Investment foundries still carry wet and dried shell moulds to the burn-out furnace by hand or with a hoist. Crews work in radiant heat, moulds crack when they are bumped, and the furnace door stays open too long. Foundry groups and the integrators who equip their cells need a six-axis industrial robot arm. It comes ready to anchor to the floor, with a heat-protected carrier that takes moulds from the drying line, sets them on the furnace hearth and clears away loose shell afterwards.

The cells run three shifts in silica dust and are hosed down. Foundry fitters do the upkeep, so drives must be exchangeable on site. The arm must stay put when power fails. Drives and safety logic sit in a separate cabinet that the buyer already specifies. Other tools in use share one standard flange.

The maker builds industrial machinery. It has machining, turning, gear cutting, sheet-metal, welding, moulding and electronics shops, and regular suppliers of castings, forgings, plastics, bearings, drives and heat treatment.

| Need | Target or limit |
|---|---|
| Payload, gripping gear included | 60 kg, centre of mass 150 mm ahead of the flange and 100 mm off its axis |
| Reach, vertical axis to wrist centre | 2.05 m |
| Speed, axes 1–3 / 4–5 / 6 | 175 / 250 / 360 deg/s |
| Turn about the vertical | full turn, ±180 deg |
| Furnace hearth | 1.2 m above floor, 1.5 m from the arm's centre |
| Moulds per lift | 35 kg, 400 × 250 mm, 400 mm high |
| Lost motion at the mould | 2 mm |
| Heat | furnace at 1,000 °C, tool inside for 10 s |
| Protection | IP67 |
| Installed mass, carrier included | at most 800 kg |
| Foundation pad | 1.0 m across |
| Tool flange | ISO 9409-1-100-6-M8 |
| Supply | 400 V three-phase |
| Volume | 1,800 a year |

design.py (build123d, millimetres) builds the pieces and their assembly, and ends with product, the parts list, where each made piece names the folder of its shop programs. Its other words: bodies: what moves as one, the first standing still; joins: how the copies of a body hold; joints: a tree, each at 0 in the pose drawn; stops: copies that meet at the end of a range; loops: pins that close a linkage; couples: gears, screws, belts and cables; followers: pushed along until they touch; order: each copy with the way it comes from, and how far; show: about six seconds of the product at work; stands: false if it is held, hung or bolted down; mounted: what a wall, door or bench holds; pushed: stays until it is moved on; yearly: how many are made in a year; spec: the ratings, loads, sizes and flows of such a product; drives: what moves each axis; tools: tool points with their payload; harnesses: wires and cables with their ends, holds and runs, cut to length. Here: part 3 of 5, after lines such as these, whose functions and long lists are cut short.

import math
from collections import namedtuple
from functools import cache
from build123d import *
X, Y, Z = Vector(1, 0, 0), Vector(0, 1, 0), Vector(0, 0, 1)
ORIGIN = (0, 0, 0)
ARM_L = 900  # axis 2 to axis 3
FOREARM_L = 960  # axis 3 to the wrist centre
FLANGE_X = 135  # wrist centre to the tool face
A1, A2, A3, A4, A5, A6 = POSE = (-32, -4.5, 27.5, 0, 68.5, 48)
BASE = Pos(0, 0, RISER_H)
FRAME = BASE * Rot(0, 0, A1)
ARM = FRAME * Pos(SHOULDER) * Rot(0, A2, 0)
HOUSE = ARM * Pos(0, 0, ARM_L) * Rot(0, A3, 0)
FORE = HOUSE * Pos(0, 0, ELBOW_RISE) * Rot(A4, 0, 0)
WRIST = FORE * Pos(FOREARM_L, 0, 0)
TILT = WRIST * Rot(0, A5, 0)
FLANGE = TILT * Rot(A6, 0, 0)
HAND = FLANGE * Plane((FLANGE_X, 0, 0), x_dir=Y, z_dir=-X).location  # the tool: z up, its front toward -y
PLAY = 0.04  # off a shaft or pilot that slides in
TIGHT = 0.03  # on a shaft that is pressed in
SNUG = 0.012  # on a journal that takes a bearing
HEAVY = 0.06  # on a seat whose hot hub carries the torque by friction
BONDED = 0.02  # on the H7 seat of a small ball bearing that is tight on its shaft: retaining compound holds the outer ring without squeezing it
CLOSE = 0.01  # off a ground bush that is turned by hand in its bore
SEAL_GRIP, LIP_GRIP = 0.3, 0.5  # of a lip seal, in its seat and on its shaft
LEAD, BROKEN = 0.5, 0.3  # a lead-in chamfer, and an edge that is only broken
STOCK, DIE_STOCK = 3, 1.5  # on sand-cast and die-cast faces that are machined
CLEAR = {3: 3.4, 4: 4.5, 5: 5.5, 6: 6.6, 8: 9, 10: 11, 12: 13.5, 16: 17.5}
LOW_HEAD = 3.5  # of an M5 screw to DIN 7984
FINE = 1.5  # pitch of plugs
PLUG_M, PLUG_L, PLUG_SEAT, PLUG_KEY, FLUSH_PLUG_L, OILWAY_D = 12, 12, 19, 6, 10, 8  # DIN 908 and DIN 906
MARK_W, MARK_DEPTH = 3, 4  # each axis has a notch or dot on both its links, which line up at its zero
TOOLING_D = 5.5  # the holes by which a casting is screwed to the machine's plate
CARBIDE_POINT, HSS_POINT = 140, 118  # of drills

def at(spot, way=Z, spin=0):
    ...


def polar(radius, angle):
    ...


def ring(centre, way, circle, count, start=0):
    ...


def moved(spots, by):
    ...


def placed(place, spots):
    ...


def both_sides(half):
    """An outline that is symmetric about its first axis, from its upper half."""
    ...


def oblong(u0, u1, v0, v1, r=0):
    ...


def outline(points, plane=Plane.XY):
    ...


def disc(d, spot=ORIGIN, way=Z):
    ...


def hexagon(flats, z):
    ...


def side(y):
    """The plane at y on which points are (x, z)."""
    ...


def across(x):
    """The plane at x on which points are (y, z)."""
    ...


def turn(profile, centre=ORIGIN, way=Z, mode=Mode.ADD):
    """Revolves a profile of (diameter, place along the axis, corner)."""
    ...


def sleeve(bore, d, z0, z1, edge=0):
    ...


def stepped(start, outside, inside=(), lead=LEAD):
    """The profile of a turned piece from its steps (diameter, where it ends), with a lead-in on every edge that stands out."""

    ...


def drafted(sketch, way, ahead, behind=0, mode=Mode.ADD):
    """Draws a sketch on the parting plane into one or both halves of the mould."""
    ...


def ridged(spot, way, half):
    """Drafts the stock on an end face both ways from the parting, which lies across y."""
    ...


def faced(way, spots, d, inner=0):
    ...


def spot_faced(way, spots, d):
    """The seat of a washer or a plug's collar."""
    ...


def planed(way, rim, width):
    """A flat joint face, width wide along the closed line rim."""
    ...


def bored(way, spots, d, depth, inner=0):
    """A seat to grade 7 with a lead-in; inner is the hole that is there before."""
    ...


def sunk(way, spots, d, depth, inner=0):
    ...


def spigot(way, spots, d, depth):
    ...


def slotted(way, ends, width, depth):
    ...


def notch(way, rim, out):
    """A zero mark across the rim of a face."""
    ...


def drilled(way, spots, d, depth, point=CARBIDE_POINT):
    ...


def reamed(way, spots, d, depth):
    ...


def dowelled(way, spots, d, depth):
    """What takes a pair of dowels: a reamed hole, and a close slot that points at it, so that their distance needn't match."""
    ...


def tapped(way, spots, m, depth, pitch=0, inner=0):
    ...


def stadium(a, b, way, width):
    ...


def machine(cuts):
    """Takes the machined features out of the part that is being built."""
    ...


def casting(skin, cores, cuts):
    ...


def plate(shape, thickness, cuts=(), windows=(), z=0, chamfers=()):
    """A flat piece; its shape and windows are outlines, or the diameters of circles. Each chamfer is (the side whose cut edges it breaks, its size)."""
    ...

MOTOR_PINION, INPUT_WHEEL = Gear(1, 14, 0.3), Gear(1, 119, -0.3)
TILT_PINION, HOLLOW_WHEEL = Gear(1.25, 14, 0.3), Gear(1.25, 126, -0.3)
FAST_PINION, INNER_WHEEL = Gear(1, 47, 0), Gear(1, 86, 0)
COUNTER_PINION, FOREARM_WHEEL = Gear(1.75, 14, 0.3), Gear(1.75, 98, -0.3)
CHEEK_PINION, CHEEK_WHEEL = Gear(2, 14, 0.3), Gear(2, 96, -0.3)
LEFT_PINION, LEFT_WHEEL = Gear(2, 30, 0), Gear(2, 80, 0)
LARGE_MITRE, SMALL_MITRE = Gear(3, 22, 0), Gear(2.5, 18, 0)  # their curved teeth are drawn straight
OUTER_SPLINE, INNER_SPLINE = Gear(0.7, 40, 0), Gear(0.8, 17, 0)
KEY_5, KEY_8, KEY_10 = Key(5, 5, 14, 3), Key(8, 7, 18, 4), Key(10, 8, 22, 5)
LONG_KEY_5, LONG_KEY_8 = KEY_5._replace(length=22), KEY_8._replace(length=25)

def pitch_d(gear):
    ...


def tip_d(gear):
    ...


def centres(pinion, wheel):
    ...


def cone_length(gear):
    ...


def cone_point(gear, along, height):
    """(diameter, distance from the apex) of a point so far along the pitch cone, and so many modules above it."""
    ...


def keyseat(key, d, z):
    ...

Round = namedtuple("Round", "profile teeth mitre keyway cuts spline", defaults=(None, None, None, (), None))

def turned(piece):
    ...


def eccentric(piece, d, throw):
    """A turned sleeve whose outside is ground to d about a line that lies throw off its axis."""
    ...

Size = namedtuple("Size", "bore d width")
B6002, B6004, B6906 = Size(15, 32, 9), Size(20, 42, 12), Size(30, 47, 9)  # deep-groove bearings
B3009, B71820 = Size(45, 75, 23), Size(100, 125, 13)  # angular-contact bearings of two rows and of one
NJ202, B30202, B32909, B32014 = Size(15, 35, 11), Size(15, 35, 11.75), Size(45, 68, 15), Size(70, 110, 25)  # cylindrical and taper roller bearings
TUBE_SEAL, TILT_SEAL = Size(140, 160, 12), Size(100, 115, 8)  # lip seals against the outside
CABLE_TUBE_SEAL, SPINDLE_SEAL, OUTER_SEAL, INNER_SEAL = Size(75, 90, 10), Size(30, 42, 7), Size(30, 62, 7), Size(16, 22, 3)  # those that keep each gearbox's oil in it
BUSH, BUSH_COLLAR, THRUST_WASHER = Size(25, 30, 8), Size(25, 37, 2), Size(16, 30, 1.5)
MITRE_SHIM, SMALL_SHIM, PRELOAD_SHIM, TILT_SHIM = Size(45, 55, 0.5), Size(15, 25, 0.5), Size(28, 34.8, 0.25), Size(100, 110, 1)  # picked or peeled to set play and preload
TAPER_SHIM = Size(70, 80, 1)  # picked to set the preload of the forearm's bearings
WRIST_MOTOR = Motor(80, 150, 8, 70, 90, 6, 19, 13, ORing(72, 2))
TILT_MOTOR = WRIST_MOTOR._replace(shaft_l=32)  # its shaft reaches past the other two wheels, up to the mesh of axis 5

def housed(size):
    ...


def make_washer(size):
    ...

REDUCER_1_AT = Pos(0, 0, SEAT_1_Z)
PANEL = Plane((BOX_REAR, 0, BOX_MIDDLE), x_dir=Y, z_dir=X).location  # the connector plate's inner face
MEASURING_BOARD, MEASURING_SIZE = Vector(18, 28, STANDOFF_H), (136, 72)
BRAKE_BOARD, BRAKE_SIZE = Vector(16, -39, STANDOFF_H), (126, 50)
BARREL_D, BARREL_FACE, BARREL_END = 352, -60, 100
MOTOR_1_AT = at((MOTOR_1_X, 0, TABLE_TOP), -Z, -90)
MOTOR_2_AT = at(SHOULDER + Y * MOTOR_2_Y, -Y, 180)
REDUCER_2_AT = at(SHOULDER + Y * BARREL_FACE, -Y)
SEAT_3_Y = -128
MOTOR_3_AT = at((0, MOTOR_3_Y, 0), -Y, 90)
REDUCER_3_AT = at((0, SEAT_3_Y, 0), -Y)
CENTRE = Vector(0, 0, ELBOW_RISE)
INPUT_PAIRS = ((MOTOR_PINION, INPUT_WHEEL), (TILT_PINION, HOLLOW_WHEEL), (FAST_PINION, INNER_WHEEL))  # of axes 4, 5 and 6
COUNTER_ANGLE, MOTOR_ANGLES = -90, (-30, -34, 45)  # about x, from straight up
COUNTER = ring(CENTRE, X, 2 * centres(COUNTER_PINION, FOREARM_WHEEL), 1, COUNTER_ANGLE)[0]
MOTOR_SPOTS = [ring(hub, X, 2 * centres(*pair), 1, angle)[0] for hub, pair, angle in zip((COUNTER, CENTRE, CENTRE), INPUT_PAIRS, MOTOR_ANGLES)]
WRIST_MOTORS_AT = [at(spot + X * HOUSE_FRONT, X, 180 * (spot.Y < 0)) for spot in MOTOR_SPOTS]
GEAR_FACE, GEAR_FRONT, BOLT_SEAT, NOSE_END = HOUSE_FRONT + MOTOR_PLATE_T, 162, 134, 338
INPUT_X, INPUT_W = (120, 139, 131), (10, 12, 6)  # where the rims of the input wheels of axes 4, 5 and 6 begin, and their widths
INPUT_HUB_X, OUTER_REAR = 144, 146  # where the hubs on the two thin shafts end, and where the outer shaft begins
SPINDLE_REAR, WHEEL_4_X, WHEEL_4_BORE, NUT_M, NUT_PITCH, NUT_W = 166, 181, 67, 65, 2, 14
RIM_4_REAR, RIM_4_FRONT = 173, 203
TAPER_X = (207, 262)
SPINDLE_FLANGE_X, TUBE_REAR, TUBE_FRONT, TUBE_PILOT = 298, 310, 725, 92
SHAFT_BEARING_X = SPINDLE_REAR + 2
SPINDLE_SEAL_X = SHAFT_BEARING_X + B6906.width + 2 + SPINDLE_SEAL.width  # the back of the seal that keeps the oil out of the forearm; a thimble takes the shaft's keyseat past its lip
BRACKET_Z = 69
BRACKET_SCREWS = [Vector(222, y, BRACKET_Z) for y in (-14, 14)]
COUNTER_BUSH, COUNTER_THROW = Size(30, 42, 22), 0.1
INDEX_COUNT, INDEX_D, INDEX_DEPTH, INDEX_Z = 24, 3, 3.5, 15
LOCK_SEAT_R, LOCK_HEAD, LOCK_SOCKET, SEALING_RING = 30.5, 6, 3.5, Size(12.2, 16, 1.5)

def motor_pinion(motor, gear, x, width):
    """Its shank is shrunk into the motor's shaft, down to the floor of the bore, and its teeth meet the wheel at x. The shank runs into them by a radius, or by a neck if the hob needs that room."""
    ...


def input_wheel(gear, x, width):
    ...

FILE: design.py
PINION_4, PINION_5, PINION_6 = [motor_pinion(size, pair[0], x, width) for size, pair, x, width in zip((WRIST_MOTOR, TILT_MOTOR, WRIST_MOTOR), INPUT_PAIRS, INPUT_X, INPUT_W)]
THIN, THICK = 15, 30  # the ends of the inner drive shaft, and of the tube round it
THIN_BAR, THICK_BORE = INNER_SEAL.bore, 20
INNER_D, OUTER_D = THIN_BAR - 1.5 * PLAY, THICK - 1.5 * PLAY  # both are ground from end to end
INPUT_WHEEL_4, INPUT_WHEEL_6 = input_wheel(INPUT_WHEEL, INPUT_X[0], INPUT_W[0]), input_wheel(INNER_WHEEL, INPUT_X[2], INPUT_W[2])
INPUT_WHEEL_30 = Round(stepped(INPUT_X[1], [(tip_d(HOLLOW_WHEEL), INPUT_X[1] + INPUT_W[1]), (52, SPINDLE_REAR - 1), (34, SHAFT_BEARING_X)], [(40, OUTER_REAR), (OUTER_D - TIGHT, SHAFT_BEARING_X)]),
                       (HOLLOW_WHEEL, INPUT_X[1], INPUT_X[1] + INPUT_W[1]), keyway=(KEY_8, THICK))
REAR_KEY_X, OUTER_KEY_X, SPINDLE_KEY_X = GEAR_FACE + 13, OUTER_REAR + 11, WHEEL_4_X + 14.5
COUNTERSHAFT = Round(stepped(GEAR_FACE - B6002.width, [(THIN + SNUG, INPUT_HUB_X), (20, RIM_4_REAR - 1), (tip_d(COUNTER_PINION), RIM_4_FRONT + 1), (20, TAPER_X[0]), (THIN + SNUG, TAPER_X[0] + NJ202.width)]),
                     (COUNTER_PINION, RIM_4_REAR - 1, RIM_4_FRONT + 1), cuts=[keyseat(LONG_KEY_5, THIN, REAR_KEY_X)])
ECCENTRIC_BUSH = Round(stepped(0, [(COUNTER_BUSH.d + 4 * COUNTER_THROW, COUNTER_BUSH.width)], [(housed(NJ202), NJ202.width), (COUNTER_BUSH.bore, COUNTER_BUSH.width)]),
                       cuts=[drilled(way, [Vector(0, COUNTER_THROW, INDEX_Z) + way * COUNTER_BUSH.d / 2], INDEX_D, INDEX_DEPTH, HSS_POINT) for way in ring(ORIGIN, Z, 2, INDEX_COUNT)])
LOCK_REACH = LOCK_SEAT_R + SEALING_RING.width - COUNTER_BUSH.d / 2  # from under the plug's head to the bush
LOCK_PLUG = Round(stepped(1 - LOCK_REACH - INDEX_DEPTH, [(INDEX_D - 0.2, 1 - LOCK_REACH), (PLUG_M, -2 * FINE), (PLUG_M - 2.5, 0), (17, LOCK_HEAD)]), cuts=[drilled(Z, [Z * LOCK_HEAD], PLUG_KEY + 0.2, LOCK_SOCKET + 0.5, HSS_POINT)])
# The wheel is shrunk on the spindle, which holds 1300 N m, and its key only clocks it. The locknut clamps it and both cones on the spacer and the shim.
# With both cups in the housing the gap between the cones is gauged, and the shim is picked to leave 0.02 to 0.04 of preload. The drag is tried with a loose sleeve
# in the wheel's place, before the wheel goes on; three threads in its web take a puller.
PULLER_HOLES = tapped(-Z, ring(Z * WHEEL_4_X, Z, 112, 3, 60), 10, RIM_4_FRONT - WHEEL_4_X + 3)
WHEEL_4 = Round(stepped(RIM_4_REAR, [(tip_d(FOREARM_WHEEL), RIM_4_FRONT), (83, TAPER_X[0])], [(146, WHEEL_4_X), (WHEEL_4_BORE, TAPER_X[0])]),
                (FOREARM_WHEEL, RIM_4_REAR, RIM_4_FRONT), keyway=(KEY_10, WHEEL_4_BORE), cuts=[PULLER_HOLES])
BEARING_SPACER = Round(sleeve(B32014.bore + 0.1, TAPER_SHIM.d, TAPER_X[0] + B32014.width + TAPER_SHIM.width, TAPER_X[1], LEAD))
TUBE_SCREWS = ring(ORIGIN, Z, 116, 10)
SPINDLE = Round(stepped(SPINDLE_REAR, [(NUT_M, WHEEL_4_X - 3), (NUT_M - 3, WHEEL_4_X + 2), (WHEEL_4_BORE + HEAVY, TAPER_X[0] + 1), (B32014.bore + SNUG, TAPER_X[1] + B32014.width), (83, SPINDLE_FLANGE_X), (136, TUBE_REAR), (TUBE_PILOT - PLAY, TUBE_REAR + 4)],
                        [(housed(B6906), SHAFT_BEARING_X + B6906.width), (SPINDLE_SEAL.d, SPINDLE_SEAL_X), (37, TUBE_REAR + 4)]),
                cuts=[keyseat(KEY_10, WHEEL_4_BORE, SPINDLE_KEY_X), drilled(Z, moved(TUBE_SCREWS, Z * TUBE_REAR), CLEAR[8], TUBE_REAR - SPINDLE_FLANGE_X + 1)])


def make_pinion_4():
    return turned(PINION_4)


def make_pinion_5():
    return turned(PINION_5)


def make_pinion_6():
    return turned(PINION_6)


def make_input_wheel():
    return turned(INPUT_WHEEL_4)


def make_inner_input_wheel():
    return turned(INPUT_WHEEL_6)


def make_hollow_input_wheel():
    return turned(INPUT_WHEEL_30)


def make_countershaft():
    return turned(COUNTERSHAFT)


def make_eccentric_bush():
    return eccentric(ECCENTRIC_BUSH, COUNTER_BUSH.d - CLOSE, COUNTER_THROW)


def make_lock_plug():
    with BuildPart() as plug:
        turn(LOCK_PLUG.profile)
        machine(LOCK_PLUG.cuts)
        extrude(hexagon(PLUG_KEY, LOCK_HEAD), -LOCK_SOCKET, mode=Mode.SUBTRACT)
    return plug.part


def make_bearing_spacer():
    return turned(BEARING_SPACER)


def make_forearm_wheel():
    return turned(WHEEL_4)


def make_spindle():
    return turned(SPINDLE)


def make_locknut():
    with BuildPart() as nut:
        turn([(NUT_M, 0), (85, 0, -3), (85, NUT_W), (NUT_M, NUT_W)])
        with PolarLocations(42.5, 4):
            Box(6, 7, 3 * NUT_W, mode=Mode.SUBTRACT)
    return nut.part


BRACKET_X, BRACKET_T, BRACKET_R, BRACKET_FOOT, BRACKET_NECK = 250, 6, 6, 208, BRACKET_Z - 16
BRACKET_SHAPE = [(-26, BRACKET_NECK), (-46, BRACKET_NECK, 4), (-70, 96, 4), (-82, 96, 4), (-82, -8, 4), (55, -8, 4), (55, 42, 4), (26, BRACKET_NECK)]
BRACKET_CLIP, BRACKET_CLIP_SPIN = Vector(BRACKET_X, -73, 24), 210
USER_SCREWS = [Vector(BRACKET_X + BRACKET_T, y, z) for y, z in ((-72, 82), (-30, 8), (12, 4), (42, 4))]  # for the clips of the user's hoses
USER_PORT, USER_PORT_D = Vector(BRACKET_X + BRACKET_T, 32, 28), 20
BRACKET_CUTS = [drilled(Z, BRACKET_SCREWS, CLEAR[6], BRACKET_T + 1), tapped(X, [BRACKET_CLIP + X * BRACKET_T], 6, BRACKET_T + 2), tapped(X, USER_SCREWS, 5, BRACKET_T + 2), drilled(X, [USER_PORT], USER_PORT_D, BRACKET_T + 1)]


def make_blanking_cap():
    return turned(Round(stepped(-BRACKET_T, [(USER_PORT_D + 2 * SEAL_GRIP, 0), (USER_PORT_D + 5, 6)])))


def make_hose_bracket():
    top, low, front = BRACKET_Z, BRACKET_NECK, BRACKET_X + BRACKET_T
    with BuildPart() as bracket:
        extrude(outline([(BRACKET_FOOT, top), (front, top, BRACKET_R + BRACKET_T), (front, low), (BRACKET_X, low), (BRACKET_X, top - BRACKET_T, BRACKET_R), (BRACKET_FOOT, top - BRACKET_T)], side(0)), BRACKET_SHAPE[-1][0], both=True)
        extrude(outline(BRACKET_SHAPE, across(BRACKET_X)), BRACKET_T)
        machine(BRACKET_CUTS)
    return bracket.part


# ---------------------------------------------------------------- forearm tube
CHEEK_Y = 97
OCTAGON = both_sides([(CHEEK_Y, 49, 12), (60, 87, 12), (0, 88.5, 0), (-60, 87, 12), (-CHEEK_Y, 49, 12)])
WRIST_BOLTS = [Vector(0, s * y, t * z) for s in (-1, 1) for t in (-1, 1) for y, z in ((59, 71), (76, 54))]
WRIST_DOWEL = Vector(0, 0, 66)
PILOT_SLEEVE_IN, WRIST_BORE, TUBE_THROAT = 8, housed(B3009), OUTER_SEAL.d - 2 * STOCK
GUARD_D, GUARD_X, GUARD_RIM = 170, NOSE_END + 2, 6  # a collar carries the nose's line down to the tube, and covers the seal
BADGE_X, BADGE_Y, BADGE_W = (405, 650), (55, 50.5), 44  # the flat along each side: its ends, how far they stand out, and its width

TUBE_CUTS = [
    faced(-X, [(TUBE_REAR, 0, 0)], 156, 80),
    spigot(-X, [(TUBE_REAR, 0, 0)], TUBE_SEAL.bore, GUARD_X - TUBE_REAR),
    bored(-X, [(TUBE_REAR, 0, 0)], TUBE_PILOT, 5, TUBE_PILOT - 2 * STOCK),
    tapped(-X, placed(at((TUBE_REAR, 0, 0), X), TUBE_SCREWS), 8, 15),
    faced(X, [(TUBE_FRONT, 0, 0)], 226, TUBE_THROAT - 5),
    bored(X, [(TUBE_FRONT, 0, 0)], WRIST_BORE, PILOT_SLEEVE_IN, TUBE_THROAT),
    bored(X, [(TUBE_FRONT - PILOT_SLEEVE_IN, 0, 0)], OUTER_SEAL.d, OUTER_SEAL.width, TUBE_THROAT),
    tapped(X, moved(WRIST_BOLTS, X * TUBE_FRONT), 8, 14.5),
    reamed(X, [WRIST_DOWEL + X * TUBE_FRONT], 8, 10),
]
TUBE_MARK = [drilled(Z, [(GUARD_X + GUARD_RIM / 2, 0, GUARD_D / 2)], MARK_W, 1.5)]


@cache
def forearm_tube_skin():
    with BuildPart() as skin:
        turn([(0, TUBE_REAR - 6), (146, TUBE_REAR - 6), (146, GUARD_X - 5), (GUARD_D, GUARD_X - STOCK), (GUARD_D, GUARD_X + GUARD_RIM, 2), (110, GUARD_X + 14, 12),
              (98, TUBE_FRONT - 42, 22), (230, TUBE_FRONT - 21), (230, TUBE_FRONT + 6), (0, TUBE_FRONT + 6)], way=X)
        ridged(X * TUBE_REAR, -X, 80)
        ridged(X * TUBE_FRONT, X, 120)
        extrude(outline(OCTAGON, across(0)), FOREARM_L, mode=Mode.INTERSECT)
        for s in (-1, 1):
            rear, front = [Vector(x, s * y, 0) for x, y in zip(BADGE_X, BADGE_Y)]
            out = (Z * s).cross(front - rear).normalized()
            loft([stadium(rear - out * deep, front - out * deep, out, BADGE_W + deep) for deep in (12, 0)])
    return skin.part


@cache
def forearm_tube_cores():
    rear, front = TUBE_PILOT - 2 * STOCK, TUBE_THROAT
    with BuildPart() as core:
        turn([(0, TUBE_REAR - 52), (rear, TUBE_REAR - 50), (rear, NOSE_END), (93, NOSE_END + 24), (82, TUBE_FRONT - 28), (front, TUBE_FRONT - 19), (front, TUBE_FRONT + 50), (0, TUBE_FRONT + 52)], way=X)
    return [core.part]


def make_forearm_tube():
    return casting(forearm_tube_skin(), forearm_tube_cores(), TUBE_CUTS + TUBE_MARK)


# ---------------------------------------------------------------- wrist
WRIST_FACE, WRIST_FLANGE_T, WRIST_HALF = TUBE_FRONT - FOREARM_L, 18, 88
CROSS_X = -centres(CHEEK_PINION, CHEEK_WHEEL)
CHEEK_R, LOBE_R, FORK_HALF, DRUM_HALF = 112, 49, 48, 46
TILT_BEARING_Y, WHEEL_Y, WHEEL_W = 57, 74, 20
CHEEK_FLOOR = TILT_BEARING_Y + B71820.width
MITRE_FRONT, MITRE_SEAT = 27, 40  # a large mitre gear's front face and its bearing, from its apex
MITRE_SHOULDER, MITRE_END, INPUT_END = MITRE_SEAT - MITRE_SHIM.width, MITRE_SEAT + B32909.width, MITRE_SEAT + B3009.width
THROAT_D, THROAT_CORE = 70.5, 64.5  # the bored way that the large mitres pass and run in
# Each cross shaft runs in two taper roller bearings, face to face. An eccentric sleeve holds one and centres the cover, which holds the other.
CROSS_BORE, CROSS_THROW, CROSS_FLOOR, CROSS_SPIGOT, CROSS_SPIGOT_L = 75, 0.4, MITRE_SEAT - 3, 73, 2
COVER_BEARING_Y = CHEEK_Y - 1
COVER_SEAT = COVER_BEARING_Y + B30202.width + PRELOAD_SHIM.width - CHEEK_Y
SMALL_FRONT, SMALL_BACK, SMALL_END = 18.5, MITRE_FRONT - BUSH_COLLAR.width, 35
LARGE_FACE, SMALL_FACE = 12, 8  # the length of their teeth
LID_RIM, LID_H = 7, 15
LID_HOLES = [(*polar(CHEEK_R - 6.5, angle), 0) for angle in range(-120, 121, 40)] + [(x, s * z, 0) for x, z in ((-104, 53), (-146, 23)) for s in (-1, 1)]
LIDS_AT = [at(way * CHEEK_Y, way) for way in (-Y, Y)]
WRIST_PLUGS = [Vector(-180, STOCK - WRIST_HALF, 8), Vector(-198, STOCK - WRIST_HALF, -18)]
POCKET_Y, WRIST_SEAT = 50, WRIST_FACE + WRIST_FLANGE_T - 2
# The pilot sleeve's own screws clamp the bearing of the input mitres. Its collar stands clear of the housing and its pilot clear of the tube's floor, so the joint closes on the flange alone.
SLEEVE_AT = at(X * (CROSS_X - INPUT_END), -X)
COLLAR_D, COLLAR_Z, COLLAR_T, COLLAR_GAP, PILOT_GAP = 99, 50, 6, 0.5, 1
COLLAR_SCREWS = ring(ORIGIN, Z, 88, 6)
COLLAR_FLOOR = CROSS_X - INPUT_END - COLLAR_Z + COLLAR_GAP
TILT_SEATS = [bored(way, [way * CHEEK_FLOOR], housed(B71820), B71820.width, TILT_SEAL.d - 2 * STOCK) for way in (-Y, Y)]
WRIST_TOOLING = [drilled(way, [Vector(x, 0, z) + way * POCKET_Y for x in (-196, -172) for z in (-66, 66)], TOOLING_D, POCKET_Y + 1) for way in (-Y, Y)]
WRIST_HOLES = [drilled(-Y, WRIST_PLUGS, OILWAY_D, WRIST_HALF - 29), drilled(X, [(CHEEK_R + 1, -FORK_HALF - 5, 0)], MARK_W, 1.5)]
WRIST_CUTS = [
    faced(-X, [(WRIST_FACE, 0, 0)], 226, 58),
    sunk(-X, [(WRIST_FACE, 0, 0)], COLLAR_D + 1, COLLAR_FLOOR - WRIST_FACE, THROAT_CORE),
    bored(-X, [(COLLAR_FLOOR, 0, 0)], WRIST_BORE, CROSS_X - MITRE_SEAT - COLLAR_FLOOR, THROAT_CORE),
    tapped(-X, placed(at(X * COLLAR_FLOOR, -X), COLLAR_SCREWS), 5, 11.5),
    sunk(-X, [(CROSS_X - MITRE_SEAT, 0, 0)], THROAT_D, 11, THROAT_CORE),
    drilled(-X, moved(WRIST_BOLTS, X * WRIST_FACE), CLEAR[8], WRIST_FLANGE_T + 1),
    reamed(-X, [WRIST_DOWEL + X * WRIST_FACE], 8, 11),
    spot_faced(-Y, WRIST_PLUGS, PLUG_SEAT),
    tapped(-Y, WRIST_PLUGS, PLUG_M, PLUG_L + 3, FINE),
]
for lid, tilt_seat in zip(LIDS_AT, TILT_SEATS):
    out = Plane(lid).z_dir
    WRIST_CUTS += [
        planed(out, placed(lid, [(*polar(CHEEK_R - 2, angle), 0) for angle in range(-120, 121, 30)] + [(-100, 52, 0), (-150, 28, 0), (-150, -28, 0), (-100, -52, 0)]), 50),
        faced(out, [out * CHEEK_FLOOR], B71820.d + 18, 96),
        tilt_seat,
        bored(out, [out * TILT_BEARING_Y], TILT_SEAL.d, TILT_BEARING_Y - FORK_HALF + 1, TILT_SEAL.d - 2 * STOCK),
        bored(out, placed(lid, [(CROSS_X, CROSS_THROW, 0)]), CROSS_BORE, CHEEK_Y - CROSS_FLOOR, THROAT_CORE),
        sunk(out, [X * CROSS_X + out * CROSS_FLOOR], THROAT_D, 17, THROAT_CORE),
        *[slotted(out, [Vector(WRIST_SEAT + 6, 0, s * z) + out * CHEEK_Y for z in (46, 90)], 12, CHEEK_Y - POCKET_Y - LEAD) for s in (-1, 1)],  # seats of the washers
        tapped(out, placed(lid, LID_HOLES), 5, 11),
    ]


def cheek(plane, grow=0):
    """The outline round the large wheel and its pinion."""
    lean = math.degrees(math.asin((CHEEK_R - LOBE_R) / -CROSS_X))
    (ax, az), (bx, bz) = polar(CHEEK_R + grow, 90 + lean), polar(LOBE_R + grow, 90 + lean)
    with BuildSketch(plane) as sketch:
        with BuildLine():
            ThreePointArc((ax, -az), (CHEEK_R + grow, 0), (ax, az))
            Line((ax, az), (CROSS_X + bx, bz))
            ThreePointArc((CROSS_X + bx, bz), (CROSS_X - LOBE_R - grow, 0), (CROSS_X + bx, -bz))
            Line((CROSS_X + bx, -bz), (ax, -az))
        make_face()
    return sketch.sketch


@cache
def wrist_housing_skin():
    seat = WRIST_FACE + WRIST_FLANGE_T
    with BuildPart() as skin:
        extrude(outline(OCTAGON, across(WRIST_FACE - 6)), WRIST_FLANGE_T + 12)
        ridged(X * WRIST_FACE, -X, 120)
        ridged(X * (seat - 2), X, 120)
        drafted(outline(both_sides([(WRIST_FACE + 4, 80, 5), (-160, 78, 40), (-104, 70, 20), (-60, 70, 5)]), side(0)), Y, WRIST_HALF, WRIST_HALF)
        drafted(cheek(side(0), 2.5), Y, CHEEK_Y + STOCK, CHEEK_Y + STOCK)
    return skin.part


@cache
def wrist_housing_cores():
    seat, top = WRIST_FACE + WRIST_FLANGE_T, CHEEK_Y + STOCK
    with BuildPart() as core:
        extrude(outline(both_sides([(-57.5, 0, 6), (-96.5, 55, 10), (-123, 55, 6), (-150, 95), (-90, 135), (135, 135)]), side(0)), FORK_HALF, both=True)  # the fork
        turn([(0, WRIST_FACE - 42), (THROAT_CORE, WRIST_FACE - 40), (THROAT_CORE, CROSS_X - 34), (THROAT_D + 3, CROSS_X - 31), (THROAT_D + 3, CROSS_X - 18), (50, CROSS_X), (0, CROSS_X)], way=X)
        for way in (-Y, Y):
            turn([(0, 0), (TILT_SEAL.d - 2 * STOCK, 0), (TILT_SEAL.d - 2 * STOCK, CHEEK_FLOOR + 2), (140, CHEEK_FLOOR + 2), (146, FORK_HALF + 10, 4), (199, FORK_HALF + 10, 4), (200, top), (197, top + 30), (0, top + 30)], way=way)
        turn([(0, -top - 28), (THROAT_CORE - 3, -top - 28), (THROAT_CORE, -top), (THROAT_CORE, top), (THROAT_CORE - 3, top + 28), (0, top + 28)], X * CROSS_X, Y)
    pockets = []
    for s in (-1, 1):
        for t in (-1, 1):
            with BuildPart() as pocket:  # room for two bolts
                extrude(outline([(seat, t * 44), (-176, t * 44, 12), (-146, t * 92), (seat, t * 92)], side(s * POCKET_Y)), 55, dir=Y * s)
            pockets.append(pocket.part)
    return [core.part, *pockets]


def make_wrist_housing():
    return casting(wrist_housing_skin(), wrist_housing_cores(), WRIST_CUTS + WRIST_HOLES + WRIST_TOOLING)


LID_CUTS = [
    planed(-Z, [(*polar(CHEEK_R - 8, angle), 0) for angle in range(-120, 121, 30)] + [(-135, 22, 0), (-135, -22, 0), (-70, -75, 0), (-102, 0, 0), (-70, 75, 0), (-135, 0, 0)], 63),
    bored(-Z, [(CROSS_X, 0, 0)], CROSS_SPIGOT, CROSS_SPIGOT_L),
    bored(-Z, [(CROSS_X, 0, CROSS_SPIGOT_L)], housed(B30202), COVER_SEAT - CROSS_SPIGOT_L),
    sunk(-Z, [(CROSS_X, 0, COVER_SEAT)], PRELOAD_SHIM.bore, LEAD),
    drilled(-Z, LID_HOLES, CLEAR[5], LID_RIM + 1),
    spot_faced(Z, moved(LID_HOLES, Z * (LID_RIM - LOW_HEAD)), 9.5),
]


@cache
def wrist_cover_skin():
    with BuildPart() as skin:
        drafted(cheek(Plane.XY.offset(-DIE_STOCK)), Z, LID_RIM + DIE_STOCK)
        loft([cheek(Plane.XY.offset(LID_RIM), -13.5), cheek(Plane.XY.offset(LID_H), -22)])
    return skin.part


@cache
def wrist_cover_cores():
    with BuildPart() as room:
        turn([(0, -DIE_STOCK), (178, -DIE_STOCK), (166, LID_H - 5, 4), (0, LID_H - 5)])
    return [room.part]


def make_wrist_cover():
    return casting(wrist_cover_skin(), wrist_cover_cores(), LID_CUTS)


TILT_DRUM_D, TILT_NOSE_D, TILT_NOSE_X, TRUNNION_PILOT = 108, 92, 70, 75
TILT_CORE = TRUNNION_PILOT - 2 * STOCK
TRUNNION_CIRCLE = 86
TRUNNION_SCREWS, WHEEL_DOWELS = ring(ORIGIN, Z, TRUNNION_CIRCLE, 8)[1:], ring(ORIGIN, Z, TRUNNION_CIRCLE, 8, 22.5)[2:6:3]
NOSE_SCREWS = ring(ORIGIN, Z, 83.5, 12, 15)
TILT_CUTS = [
    faced(X, [(TILT_NOSE_X, 0, 0)], TILT_NOSE_D + 8, 60),
    bored(X, [(TILT_NOSE_X, 0, 0)], TRUNNION_PILOT, TILT_NOSE_X - MITRE_SEAT + 1, TILT_CORE),
    tapped(X, placed(at(X * TILT_NOSE_X, X), NOSE_SCREWS), 4, 11.5),
    *dowelled(-Y, placed(at(-Y * DRUM_HALF, -Y), WHEEL_DOWELS), 6, 8.5),
]
TRUNNION_FACES = [faced(out, [out * DRUM_HALF], TILT_DRUM_D + 4, 60) for out in (-Y, Y)]
TRUNNION_SEATS = [bored(out, [out * DRUM_HALF], TRUNNION_PILOT, DRUM_HALF - MITRE_SEAT + 1, TILT_CORE) for out in (-Y, Y)]  # they set the inner rings of axis 5 in line
for out, trunnion_face, trunnion_seat in zip((-Y, Y), TRUNNION_FACES, TRUNNION_SEATS):
    TILT_CUTS += [
        trunnion_face,
        trunnion_seat,
        tapped(out, placed(at(out * DRUM_HALF, out), TRUNNION_SCREWS), 6, 13),
    ]


@cache
def tilt_housing_skin():
    with BuildPart() as skin:
        turn([(0, -DRUM_HALF - 2), (TILT_DRUM_D - 2, -DRUM_HALF - 2), (TILT_DRUM_D, 0), (TILT_DRUM_D - 2, DRUM_HALF + 2), (0, DRUM_HALF + 2)], way=Y)
        turn([(0, 0), (TILT_NOSE_D - 1, 0), (TILT_NOSE_D, TILT_NOSE_X + 2), (0, TILT_NOSE_X + 3.5)], way=X)
    return skin.part


@cache
def tilt_housing_cores():
    with BuildPart() as core:
        turn([(0, -DRUM_HALF - 25), (TILT_CORE - 2, -DRUM_HALF - 25), (TILT_CORE, -DRUM_HALF - 2), (TILT_CORE, DRUM_HALF + 2), (TILT_CORE - 2, DRUM_HALF + 25), (0, DRUM_HALF + 25)], way=Y)
        turn([(0, 0), (50, 0), (TILT_CORE - 0.5, 14), (TILT_CORE - 0.5, TILT_NOSE_X + 30), (0, TILT_NOSE_X + 31.5)], way=X)
    return [core.part]


def make_tilt_housing():
    return casting(tilt_housing_skin(), tilt_housing_cores(), TILT_CUTS)


def mitre_rim(gear, face, front, back):
    """A mitre gear's rim, from its front face over the tips to its back face."""
    heel = cone_length(gear)
    toe_tip, heel_tip = cone_point(gear, heel - face, 1), cone_point(gear, heel, 1)
    land = heel_tip[0] - 2 * LEAD
    return [(toe_tip[0] - 2 * (front - toe_tip[1]), front), (toe_tip[0] - 0.6, toe_tip[1] + 0.3), (toe_tip[0] + 0.6, toe_tip[1] + 0.3),
            (land, heel_tip[1] - LEAD), (land, heel_tip[1] + LEAD), (heel_tip[0] - 2 * (back - heel_tip[1]), back)]


def mitre(gear, rim, hub, key=None, bore=0, spline=None):
    """A mitre gear with a keyed bore, or a splined one whose mouth is a funnel."""
    bore = bore or pitch_d(spline) - 2 * spline.module
    return Round([(bore, rim[0][1], -LEAD), *rim, *hub, (bore, hub[-1][1], -2.5 if spline else -LEAD)], mitre=gear, keyway=key and (key, bore), spline=spline)


def large_hub(end):
    return [(54, MITRE_SEAT - 2), (54, MITRE_SHOULDER), (B3009.bore + SNUG, MITRE_SHOULDER), (B3009.bore + SNUG, end, -LEAD)]


def splined_shaft(rear, steps, spline, start, end, bore, cuts):
    """A drive shaft. Its steps end in a cone, over which the lip of its seal opens; then come the neck in which the hob runs out, and the spline."""
    neck = pitch_d(spline) - 3 * spline.module
    *shank, (d, z, _) = stepped(rear, steps, lead=BROKEN)[:-2]
    profile = [(bore, rear), *shank, (d, z), (neck, z + NECK_CONE), (neck, start - NECK_R, NECK_R), (tip_d(spline), start), (tip_d(spline), end), (bore, end)]
    return Round(profile, (spline, start - NECK_R, end), cuts=cuts)


def seal_lead(profile):
    """Gives a tilt journal the long cone over which the lip of its seal opens, to DIN 3760."""
    k = [p[:2] for p in profile].index((B71820.bore + SNUG, DRUM_HALF))
    return [*profile[:k], (B71820.bore - 5.5, DRUM_HALF), (B71820.bore + SNUG, DRUM_HALF + 6), *profile[k + 1:]]


CROSS_D = 24  # under the root of its pinion, so that the hob runs out freely
LARGE_RIM, SMALL_RIM = mitre_rim(LARGE_MITRE, LARGE_FACE, MITRE_FRONT, MITRE_SEAT - 2), mitre_rim(SMALL_MITRE, SMALL_FACE, SMALL_FRONT, SMALL_BACK)
SMALL_HUB, SMALL_SEAT = [(BUSH.bore - PLAY, SMALL_BACK), (BUSH.bore - PLAY, SMALL_END, -LEAD)], SMALL_END + SMALL_SHIM.width
KEYED_LARGE, KEYED_SMALL = mitre(LARGE_MITRE, LARGE_RIM, large_hub(MITRE_END - LEAD), KEY_8, CROSS_D), mitre(SMALL_MITRE, SMALL_RIM, SMALL_HUB, KEY_5, THIN)
SPLINED_LARGE = mitre(LARGE_MITRE, LARGE_RIM, large_hub(INPUT_END), spline=OUTER_SPLINE)._replace(cuts=[bored(-Z, [Z * MITRE_FRONT], BUSH.d, BUSH.width + 1)])
SPLINED_SMALL = mitre(SMALL_MITRE, SMALL_RIM, SMALL_HUB, spline=INNER_SPLINE)
MITRE_KEY, SMALL_KEY = 41.5, 27  # the middles of their keys, from the apex
APEX_X = FOREARM_L + CROSS_X
# As the wrist slides on, the outer spline enters first, then the inner one, then dowel and pilot. Both splines are slimmer than the lips of the seals.
OUTER_TIP, INNER_TIP, SEAL_DEPTH = APEX_X - SMALL_END - 1, APEX_X - SMALL_FRONT, 22
NECK_L, NECK_CONE, NECK_R = 17, 5, 2
OUTER_TEETH = APEX_X - INPUT_END - 1
OUTER_SHAFT = splined_shaft(OUTER_REAR, [(OUTER_D, OUTER_TEETH - NECK_L)], OUTER_SPLINE, OUTER_TEETH, OUTER_TIP, THICK_BORE,
                            [keyseat(KEY_8, THICK, OUTER_KEY_X), reamed(Z, [Z * OUTER_TIP], INNER_SEAL.d, SEAL_DEPTH + INNER_SEAL.width)])  # two seals, back to back, part the two oils
INNER_SHAFT = splined_shaft(GEAR_FACE - B6002.width, [(THIN + SNUG, INPUT_HUB_X), (INNER_D, OUTER_TIP - NECK_L)], INNER_SPLINE, OUTER_TIP, INNER_TIP, 0, [keyseat(KEY_5, THIN, REAR_KEY_X)])
PILOT_SLEEVE_L = CROSS_X - INPUT_END - WRIST_FACE + PILOT_SLEEVE_IN - PILOT_GAP
OIL_RELIEF = WRIST_BORE - 4  # the wrist's oil ways end in this neck of the sleeve, which four holes open to the gears
PLAIN_SLEEVE = stepped(0, [(WRIST_BORE - PLAY, COLLAR_Z), (COLLAR_D, COLLAR_Z + COLLAR_T), (WRIST_BORE - PLAY, PILOT_SLEEVE_L)], [(65, PILOT_SLEEVE_L)])
PILOT_SLEEVE = Round([PLAIN_SLEEVE[0], (WRIST_BORE - PLAY, 4), (OIL_RELIEF, 4), (OIL_RELIEF, 30), (WRIST_BORE - PLAY, 30), *PLAIN_SLEEVE[1:]],
                     cuts=[*[drilled(way, [way * OIL_RELIEF / 2 + Z * 17], 10, 5) for way in (X, Y, -X, -Y)], drilled(Z, moved(COLLAR_SCREWS, Z * (COLLAR_Z + COLLAR_T)), CLEAR[5], COLLAR_T + 1)])
CROSS_TOP = CHEEK_Y + CROSS_SPIGOT_L - 0.2
ECCENTRIC_SLEEVE = Round(stepped(CROSS_FLOOR, [(CROSS_BORE + 3 * CROSS_THROW, CHEEK_Y - 1), (CROSS_SPIGOT - PLAY, CROSS_TOP)], [(63, MITRE_SEAT), (housed(B32909), MITRE_END), (B32909.d + 0.8, CROSS_TOP)]),
                         cuts=[slotted(Z, [(23, s * CROSS_BORE / 2, CROSS_TOP) for s in (-1, 1)], 33, CROSS_TOP - WHEEL_Y + 2)])  # open toward the wheel, for 15 degrees each way
WHEEL_TOP, WHEEL_6_TOP, WEB_Y, DISH_D = WHEEL_Y + WHEEL_W, WHEEL_Y + 12, WHEEL_Y + 7, 172
COVER_JOURNAL = [(20, COVER_BEARING_Y), (B30202.bore + SNUG, COVER_BEARING_Y + B30202.width)]
CROSS_SHAFT_5 = Round(stepped(MITRE_FRONT, [(CROSS_D + TIGHT, MITRE_END + 3), (CROSS_D - 0.2, WHEEL_Y - 1), (tip_d(CHEEK_PINION), WHEEL_TOP + 1), *COVER_JOURNAL]),
                      (CHEEK_PINION, WHEEL_Y - 1, WHEEL_TOP + 1), cuts=[keyseat(LONG_KEY_8, CROSS_D, MITRE_KEY)])
CROSS_SPACER = Round(stepped(MITRE_END, [(52, MITRE_END + 5), (31, WHEEL_Y - 1)], [(CROSS_D + 0.1, WHEEL_Y - 1)]))
CROSS_SHAFT_6 = Round(stepped(SMALL_FRONT, [(THIN + TIGHT, SMALL_SEAT), (24, MITRE_SEAT), (B32909.bore + SNUG, MITRE_END), (52, WHEEL_Y - 1), (tip_d(LEFT_PINION), WHEEL_6_TOP + 1), *COVER_JOURNAL]),
                      (LEFT_PINION, WHEEL_Y - 1, WHEEL_6_TOP + 1), cuts=[keyseat(KEY_5, THIN, SMALL_KEY)])
PILOT_STEP = (TRUNNION_PILOT - PLAY, DRUM_HALF)
WHEEL_5 = Round(seal_lead(stepped(MITRE_SEAT + 1, [PILOT_STEP, (B71820.bore + SNUG, CHEEK_FLOOR + TILT_SHIM.width), (108, WHEEL_Y), (tip_d(CHEEK_WHEEL), WHEEL_TOP)], [(62, WEB_Y), (DISH_D, WHEEL_TOP)])), (CHEEK_WHEEL, WHEEL_Y, WHEEL_TOP),
                cuts=[drilled(Z, moved(TRUNNION_SCREWS, Z * WEB_Y), CLEAR[6], WEB_Y - DRUM_HALF + 1), reamed(-Z, moved(WHEEL_DOWELS, Z * DRUM_HALF), 6, 9)])
END_WASHER = Size(CLEAR[5], 22, 4)  # it clamps a mitre gear on the shoulder of wheel 6, and one on the sun shaft's
WHEEL_6 = Round(stepped(SMALL_FRONT + LEAD, [(THIN - SNUG, SMALL_SEAT), (B6004.bore + SNUG, WHEEL_Y - 2), (26, WHEEL_Y), (tip_d(LEFT_WHEEL), WHEEL_6_TOP)]), (LEFT_WHEEL, WHEEL_Y, WHEEL_6_TOP),
                cuts=[drilled(Z, ring(Z * WHEEL_6_TOP, Z, TRUNNION_CIRCLE, 8, -9), 16, WHEEL_6_TOP - WHEEL_Y + 1), tapped(-Z, [Z * (SMALL_FRONT + LEAD)], 5, 10), keyseat(KEY_5, THIN, SMALL_KEY)])
TRUNNION_TOP, TRUNNION_SEAT = WHEEL_Y - 1, 66
TRUNNION_BEARING_Y = (SMALL_SEAT, WHEEL_Y - 2 - B6004.width)
TRUNNION = Round(seal_lead(stepped(SMALL_SEAT, [(52, MITRE_SEAT), PILOT_STEP, (B71820.bore + SNUG, CHEEK_FLOOR), (108, TRUNNION_TOP)],
                                   [(B6004.d + BONDED, SMALL_SEAT + B6004.width), (37, TRUNNION_BEARING_Y[1]), (B6004.d + BONDED, TRUNNION_TOP)])),
                 cuts=[drilled(Z, moved(TRUNNION_SCREWS, Z * TRUNNION_TOP), CLEAR[6], TRUNNION_TOP - DRUM_HALF + 1), sunk(Z, moved(TRUNNION_SCREWS, Z * TRUNNION_TOP), 10.5, TRUNNION_TOP - TRUNNION_SEAT, CLEAR[6])])
# The last stage of axis 6 is a planetary reducer, whose own bearing carries the tool flange.
RATIO_6, CASE_6_SEAT, HUB_X, SUN_X, CARRIER_X = 12, TILT_NOSE_X + 35, 112, 44, 56
HUB_SCREWS, HUB_D, HUB_PILOT, HUB_DOWEL = ring(ORIGIN, Z, 48, 8, 22.5), 60, 22, Vector(24, 0, HUB_X)
CASE_6 = Round(stepped(MITRE_SEAT, [(TRUNNION_PILOT - PLAY, TILT_NOSE_X), (TILT_NOSE_D, CASE_6_SEAT), (75, HUB_X - 1)], [(20.1, SUN_X), (32.1, CARRIER_X), (HUB_D + 6.2, HUB_X - 11), (HUB_D + 0.2, HUB_X - 1)]),
               cuts=[sunk(-Z, moved(NOSE_SCREWS, Z * TILT_NOSE_X), CLEAR[4], CASE_6_SEAT - TILT_NOSE_X), notch(Z, (0, TILT_NOSE_D / 2 + 2, CASE_6_SEAT), Y)])
OUTPUT_6 = Round(stepped(CARRIER_X + 0.1, [(HUB_D + 6, HUB_X - 11.1), (HUB_D, HUB_X), (HUB_PILOT - PLAY, HUB_X + 5)]), cuts=[tapped(Z, moved(HUB_SCREWS, Z * HUB_X), 6, 11), reamed(Z, [HUB_DOWEL], 5, 5.5)])
# Its mitre gear slides on over a key, so that no pressing force goes through the reducer's bearings.
SUN_SHAFT = Round(stepped(SMALL_FRONT + LEAD, [(THIN - SNUG, SMALL_SEAT), (20, SUN_X + 0.1), (32, CARRIER_X)]), cuts=[tapped(-Z, [Z * (SMALL_FRONT + LEAD)], 5, 10), keyseat(KEY_5, THIN, SMALL_KEY)])
# The tool face is ISO 9409-1-100-6-M8.
TOOL_D, TOOL_CIRCLE, TOOL_RECESS, TOOL_RECESS_X, TOOL_T = 125, 100, 63, FLANGE_X - 6, 14
TOOL_SCREWS = ring(ORIGIN, Z, TOOL_CIRCLE, 6, 30)
HUB_SEAT = TOOL_RECESS_X - 6
TOOL_FLANGE = Round(stepped(HUB_X, [(72, FLANGE_X - TOOL_T), (TOOL_D, FLANGE_X)], [(HUB_PILOT, TOOL_RECESS_X), (TOOL_RECESS, FLANGE_X)]),
                    cuts=[tapped(Z, moved(TOOL_SCREWS, Z * FLANGE_X), 8, TOOL_T + 2.5), reamed(-Z, [HUB_DOWEL], 5, 5.5), reamed(Z, [(TOOL_CIRCLE / 2, 0, FLANGE_X)], 8, 9), notch(-Z, (0, TOOL_D / 2, FLANGE_X - TOOL_T), Y),
                          drilled(Z, moved(HUB_SCREWS, Z * TOOL_RECESS_X), CLEAR[6], TOOL_RECESS_X - HUB_X + 0.5), sunk(Z, moved(HUB_SCREWS, Z * TOOL_RECESS_X), 11, TOOL_RECESS_X - HUB_SEAT, CLEAR[6])])


def make_large_mitre_gear():
    return turned(KEYED_LARGE)


def make_small_mitre_gear():
    return turned(KEYED_SMALL)


def make_large_input_mitre():
    return turned(SPLINED_LARGE)


def make_small_input_mitre():
    return turned(SPLINED_SMALL)


def make_eccentric_sleeve():
    return eccentric(ECCENTRIC_SLEEVE, CROSS_BORE - PLAY, CROSS_THROW)


def make_cross_spacer():
    return turned(CROSS_SPACER)


def make_outer_shaft():
    return turned(OUTER_SHAFT)


def make_inner_shaft():
    return turned(INNER_SHAFT)


def make_pilot_sleeve():
    return turned(PILOT_SLEEVE)


def make_cross_shaft_5():
    return turned(CROSS_SHAFT_5)


def make_cross_shaft_6():
    return turned(CROSS_SHAFT_6)


def make_cheek_wheel_5():
    return turned(WHEEL_5)


def make_cheek_wheel_6():
    return turned(WHEEL_6)


def make_trunnion():
    return turned(TRUNNION)


def make_end_washer():
    return make_washer(END_WASHER)


def make_reducer_6_case():
    return turned(CASE_6)


def make_reducer_6_output():
    return turned(OUTPUT_6)


def make_reducer_6_sun_shaft():
    return turned(SUN_SHAFT)


def make_tool_flange():
    return turned(TOOL_FLANGE)


# ---------------------------------------------------------------- heat shield, gripper and carrier
SHIELD_T, SHIELD_R, SHIELD_HALF = 3, 3, 138
Flap = namedtuple("Flap", "y angle length corner")  # where its bend begins, and how far it turns up
SHIELD_FRONT, SHIELD_TAIL = Flap(-115, 68, 158, 115), Flap(95, -35, 150, 115)
HAND_HOLES = placed(HAND.inverse() * FLANGE * at(X * FLANGE_X, X), TOOL_SCREWS)
HAND_DOWEL = Vector(0, -TOOL_CIRCLE / 2, 0)
ADAPTER_D, ADAPTER_T = 140, 10
SHIELD_DISC_D, SHIELD_DISC_T = 180, 4  # the shield hangs under this disc, round the adapter
SHIELD_HOLE, SHIELD_SCREWS = ADAPTER_D + 6, ring(ORIGIN, Z, 162, 8, 22.5)
POST_TOP = -SHIELD_DISC_T - ADAPTER_T
SHIELD_CUTS = [drilled(Z, SHIELD_SCREWS, CLEAR[5], SHIELD_T + 1)]
SHIELD_DISC_CUTS = [drilled(-Z, HAND_HOLES + [HAND_DOWEL], CLEAR[8], SHIELD_DISC_T + 1), tapped(-Z, SHIELD_SCREWS, 5, SHIELD_DISC_T + 2)]
ADAPTER_CUTS = [drilled(-Z, HAND_HOLES, CLEAR[8], ADAPTER_T + 1), reamed(-Z, [HAND_DOWEL], 8, ADAPTER_T + 1)]
Tube = namedtuple("Tube", "side wall length cuts", defaults=((),))
HANGER_TOP, LOCK_Z, LOCK_D, CARRIER_TOP, CARRIER_FLOOR = -119, -177, 12, -395, -705
CARRIER_W, CARRIER_DEPTH, RAIL, LOCK_L = 550, 360, 30, 70
BLOCK_H, BLOCK_T, BLOCK_SEAT = 36, 10, 4
BLOCK_HOLES = [(x, 0, 0) for x in (-11, 11)]
GRIPPER_SIDE, HANGER_SIDE = 50, 55
LINCH_D, LINCH_HOLE, LINCH_L, LINCH_CORD = 4.5, 5, 28, 2.5  # the linch pin through the knob screw's end, and the wire of its spring ring
LINCH_SPOT = (HANGER_SIDE / 2 + 5.5, 0, LOCK_Z)
BLOCK = at((0, -GRIPPER_SIDE / 2, HANGER_TOP + BLOCK_H / 2), -Y)
BLOCK_SHAPE = oblong(-28, 28, -BLOCK_H / 2, BLOCK_H / 2, 3)
BLOCK_CUTS = [spot_faced(Z, moved(BLOCK_HOLES, Z * BLOCK_SEAT), 11), drilled(Z, moved(BLOCK_HOLES, Z * BLOCK_SEAT), CLEAR[6], BLOCK_SEAT + 0.5)]
# Each tube hangs from z = 0.
GRIPPER_POST = Tube(GRIPPER_SIDE, 6, 320, [tapped(-Y, moved(placed(BLOCK, BLOCK_HOLES), -Z * POST_TOP), 6, 9), tapped(-X, [(-GRIPPER_SIDE / 2, 0, LOCK_Z - POST_TOP)], LOCK_D, GRIPPER_SIDE + 4)])
HANGER = Tube(HANGER_SIDE, 2, HANGER_TOP - CARRIER_FLOOR, [drilled(-X, [(-HANGER_SIDE / 2, 0, LOCK_Z - HANGER_TOP)], LOCK_D + 0.5, HANGER_SIDE + 1)])
FENDER_T, FENDER_SHAPE = 6, [(0, 0), (-25, -22, 6), (-25, -110, 6), (0, -110)]  # a lug behind the knob keeps knocks off it
FENDER_AT = Pos(-HANGER_SIDE / 2, 0, HANGER_TOP - 6) * side(HANGER_SIDE / 2 - HANGER.wall - 1).location
UPRIGHT = Tube(RAIL, 2, CARRIER_TOP - CARRIER_FLOOR)
VENT = [drilled(Y, [(0, RAIL / 2, -40)], 4, 3)]  # lets the air out when the rail is welded shut
CROSS_RAIL, SIDE_RAIL = Tube(RAIL, 2, CARRIER_W - 2 * RAIL, VENT), Tube(RAIL, 2, CARRIER_DEPTH - 2 * RAIL, VENT)
RAIL_X = (CARRIER_W - RAIL) / 2
BACK_Y = -(HANGER_SIDE + RAIL) / 2
FRONT_Y = BACK_Y - CARRIER_DEPTH + RAIL
RAIL_Z = (CARRIER_TOP - RAIL / 2, CARRIER_FLOOR + RAIL / 2)
BRACE_T, BRACE_END, BRACE_H = 4, 16, UPRIGHT.length - 2 * RAIL
BRACE_SHAPE = [(0, 0), (BRACE_END, 0), (SIDE_RAIL.length, BRACE_H - BRACE_END), (SIDE_RAIL.length, BRACE_H), (SIDE_RAIL.length - BRACE_END, BRACE_H), (0, BRACE_END)]
MESH, MESH_BAR, MESH_COUNT, GRATING_T = 64, 8, (7, 5), 5
GRATING_SHAPE = oblong(*[s * (n * MESH + MESH_BAR) / 2 for n in MESH_COUNT for s in (-1, 1)], 3)
GRATING_WINDOWS = [oblong(*[(k - (n - 1) / 2) * MESH + s * (MESH - MESH_BAR) / 2 for k, n in zip((u, v), MESH_COUNT) for s in (-1, 1)]) for u in range(MESH_COUNT[0]) for v in range(MESH_COUNT[1])]


def make_heat_shield():
    with BuildPart() as shield:
        extrude(outline(oblong(-SHIELD_HALF, SHIELD_HALF, SHIELD_FRONT.y, SHIELD_TAIL.y)), -SHIELD_T)
        for flap in (SHIELD_FRONT, SHIELD_TAIL):
            out, up = math.copysign(1, flap.y), math.copysign(1, flap.angle)
            hinge = Axis((0, flap.y, SHIELD_R if up > 0 else -SHIELD_T - SHIELD_R), X * out * up)
            tip = flap.y + out * flap.length
            revolve(outline(oblong(-SHIELD_HALF, SHIELD_HALF, -SHIELD_T, 0), side(flap.y)), hinge, abs(flap.angle))
            leaf = outline([(-SHIELD_HALF, flap.y), (SHIELD_HALF, flap.y), (SHIELD_HALF, tip, flap.corner), (-SHIELD_HALF, tip, flap.corner)])
            extrude(leaf.rotate(hinge, abs(flap.angle)), -SHIELD_T)
        extrude(disc(SHIELD_HOLE), -SHIELD_T, mode=Mode.SUBTRACT)
        machine(SHIELD_CUTS)
    return shield.part


def make_shield_disc():
    return plate(SHIELD_DISC_D, SHIELD_DISC_T, SHIELD_DISC_CUTS)


def square_tube(tube):
    half, bore = tube.side / 2, tube.side / 2 - tube.wall
    with BuildPart() as piece:
        extrude(outline(oblong(-half, half, -half, half, tube.wall + 1)), -tube.length)
        extrude(outline(oblong(-bore, bore, -bore, bore, 1)), -tube.length, mode=Mode.SUBTRACT)
        machine(tube.cuts)
    return piece.part


def make_adapter():
    return plate(ADAPTER_D, ADAPTER_T, ADAPTER_CUTS)


def make_gripper_post():
    return square_tube(GRIPPER_POST)


def make_stop_block():
    return plate(BLOCK_SHAPE, BLOCK_T, BLOCK_CUTS)


def make_hanger():
    return square_tube(HANGER)


def make_knob_fender():
    return plate(FENDER_SHAPE, FENDER_T)


def make_upright():
    return square_tube(UPRIGHT)


def make_cross_rail():
    return square_tube(CROSS_RAIL)


def make_side_rail():
    return square_tube(SIDE_RAIL)


def make_brace():
    return plate(BRACE_SHAPE, BRACE_T)


def make_grating():
    return plate(GRATING_SHAPE, GRATING_T, windows=GRATING_WINDOWS)

def make_knob_screw():
    return turned(Round([(0, -LOCK_L), (LOCK_D, -LOCK_L, -LEAD), (LOCK_D, 0), (20, 0), (20, 14), (34, 14, 2), (34, 36, 4), (0, 36)],
                        cuts=[drilled(X, [(LOCK_D / 2, 0, -LINCH_SPOT[0] - HANGER_SIDE / 2)], LINCH_HOLE, LOCK_D + 1)]))


def make_linch_pin_bolt():
    """It crosses the knob screw's axis at the origin, and its collar rests on the screw."""
    seat = LOCK_D / 2 - TIGHT
    return turned(Round(stepped(-LINCH_L / 2, [(LINCH_D, seat), (2 * LINCH_D, seat + 3), (LINCH_D, LINCH_L / 2)])))


def make_linch_pin_ring():
    """It swings over the screw's end and snaps round both ends of the bolt."""
    with BuildPart() as spring:
        Torus((LINCH_L + LINCH_CORD) / 2, LINCH_CORD / 2)
    return spring.part


# ---------------------------------------------------------------- where the shafts, bearings and screws stand
def ratio(pinion, wheel):
    return wheel.teeth / pinion.teeth


def meshing(wheel, spin, pinion, toward):
    """How a pinion stands that lies in the direction toward from a wheel that is turned by spin."""
    return toward + 180 + 180 / pinion.teeth + (toward - spin) * ratio(pinion, wheel)


def along(place, z):
    return place * Pos(0, 0, z)


def flipped(place, z=0):
    return place * Pos(0, 0, z) * Rot(180, 0, 0)


SUN_SPIN = RATIO_6 * A6
CROSS_5_SPIN, CROSS_6_SPIN = meshing(CHEEK_WHEEL, -A5, CHEEK_PINION, 180), meshing(LEFT_WHEEL, A5 - SUN_SPIN, LEFT_PINION, 180)
INPUT_SPINS = [meshing(FOREARM_WHEEL, A4, COUNTER_PINION, COUNTER_ANGLE), A4 + CROSS_5_SPIN, A4 + CROSS_6_SPIN]
UNIT_AT = HOUSE * at(CENTRE, X)
SPINDLE_AT = FORE * at(ORIGIN, X)
COUNTER_AT, OUTER_AT, INNER_AT = [HOUSE * at(hub, X, spin) for hub, spin in zip((COUNTER, CENTRE, CENTRE), INPUT_SPINS)]
PINIONS_AT = [HOUSE * at(spot, X, meshing(wheel, spin, pinion, angle)) for spot, (pinion, wheel), spin, angle in zip(MOTOR_SPOTS, INPUT_PAIRS, INPUT_SPINS, MOTOR_ANGLES)]
OUTER_END, INNER_END = flipped(OUTER_AT, APEX_X), flipped(INNER_AT, APEX_X)
CROSS_5_AT, CROSS_6_AT = WRIST * at(X * CROSS_X, -Y, CROSS_5_SPIN), WRIST * at(X * CROSS_X, Y, CROSS_6_SPIN)
WHEEL_5_AT, TRUNNION_AT, WHEEL_6_AT = TILT * at(ORIGIN, -Y), TILT * at(ORIGIN, Y), TILT * at(ORIGIN, Y, -SUN_SPIN)
NOSE_AT, SUN_AT, FLANGE_AT = TILT * at(ORIGIN, X), TILT * at(ORIGIN, X, SUN_SPIN), FLANGE * at(ORIGIN, X)
LIDS = [WRIST * lid for lid in LIDS_AT]
PLATE = BASE * PANEL
BOARDS = [PLATE * Pos(MEASURING_BOARD), PLATE * Pos(BRAKE_BOARD)]
LARGE_MOTORS, ELBOW_MOTOR_AT, WRIST_MOTORS = [FRAME * MOTOR_1_AT, FRAME * MOTOR_2_AT], HOUSE * MOTOR_3_AT, [HOUSE * place for place in WRIST_MOTORS_AT]
CASES = [BASE * REDUCER_1_AT, FRAME * REDUCER_2_AT, HOUSE * REDUCER_3_AT]
OUTPUTS = [FRAME * REDUCER_1_AT, ARM * at((0, BARREL_FACE, 0), -Y), ARM * at((0, SEAT_3_Y, ARM_L), -Y)]
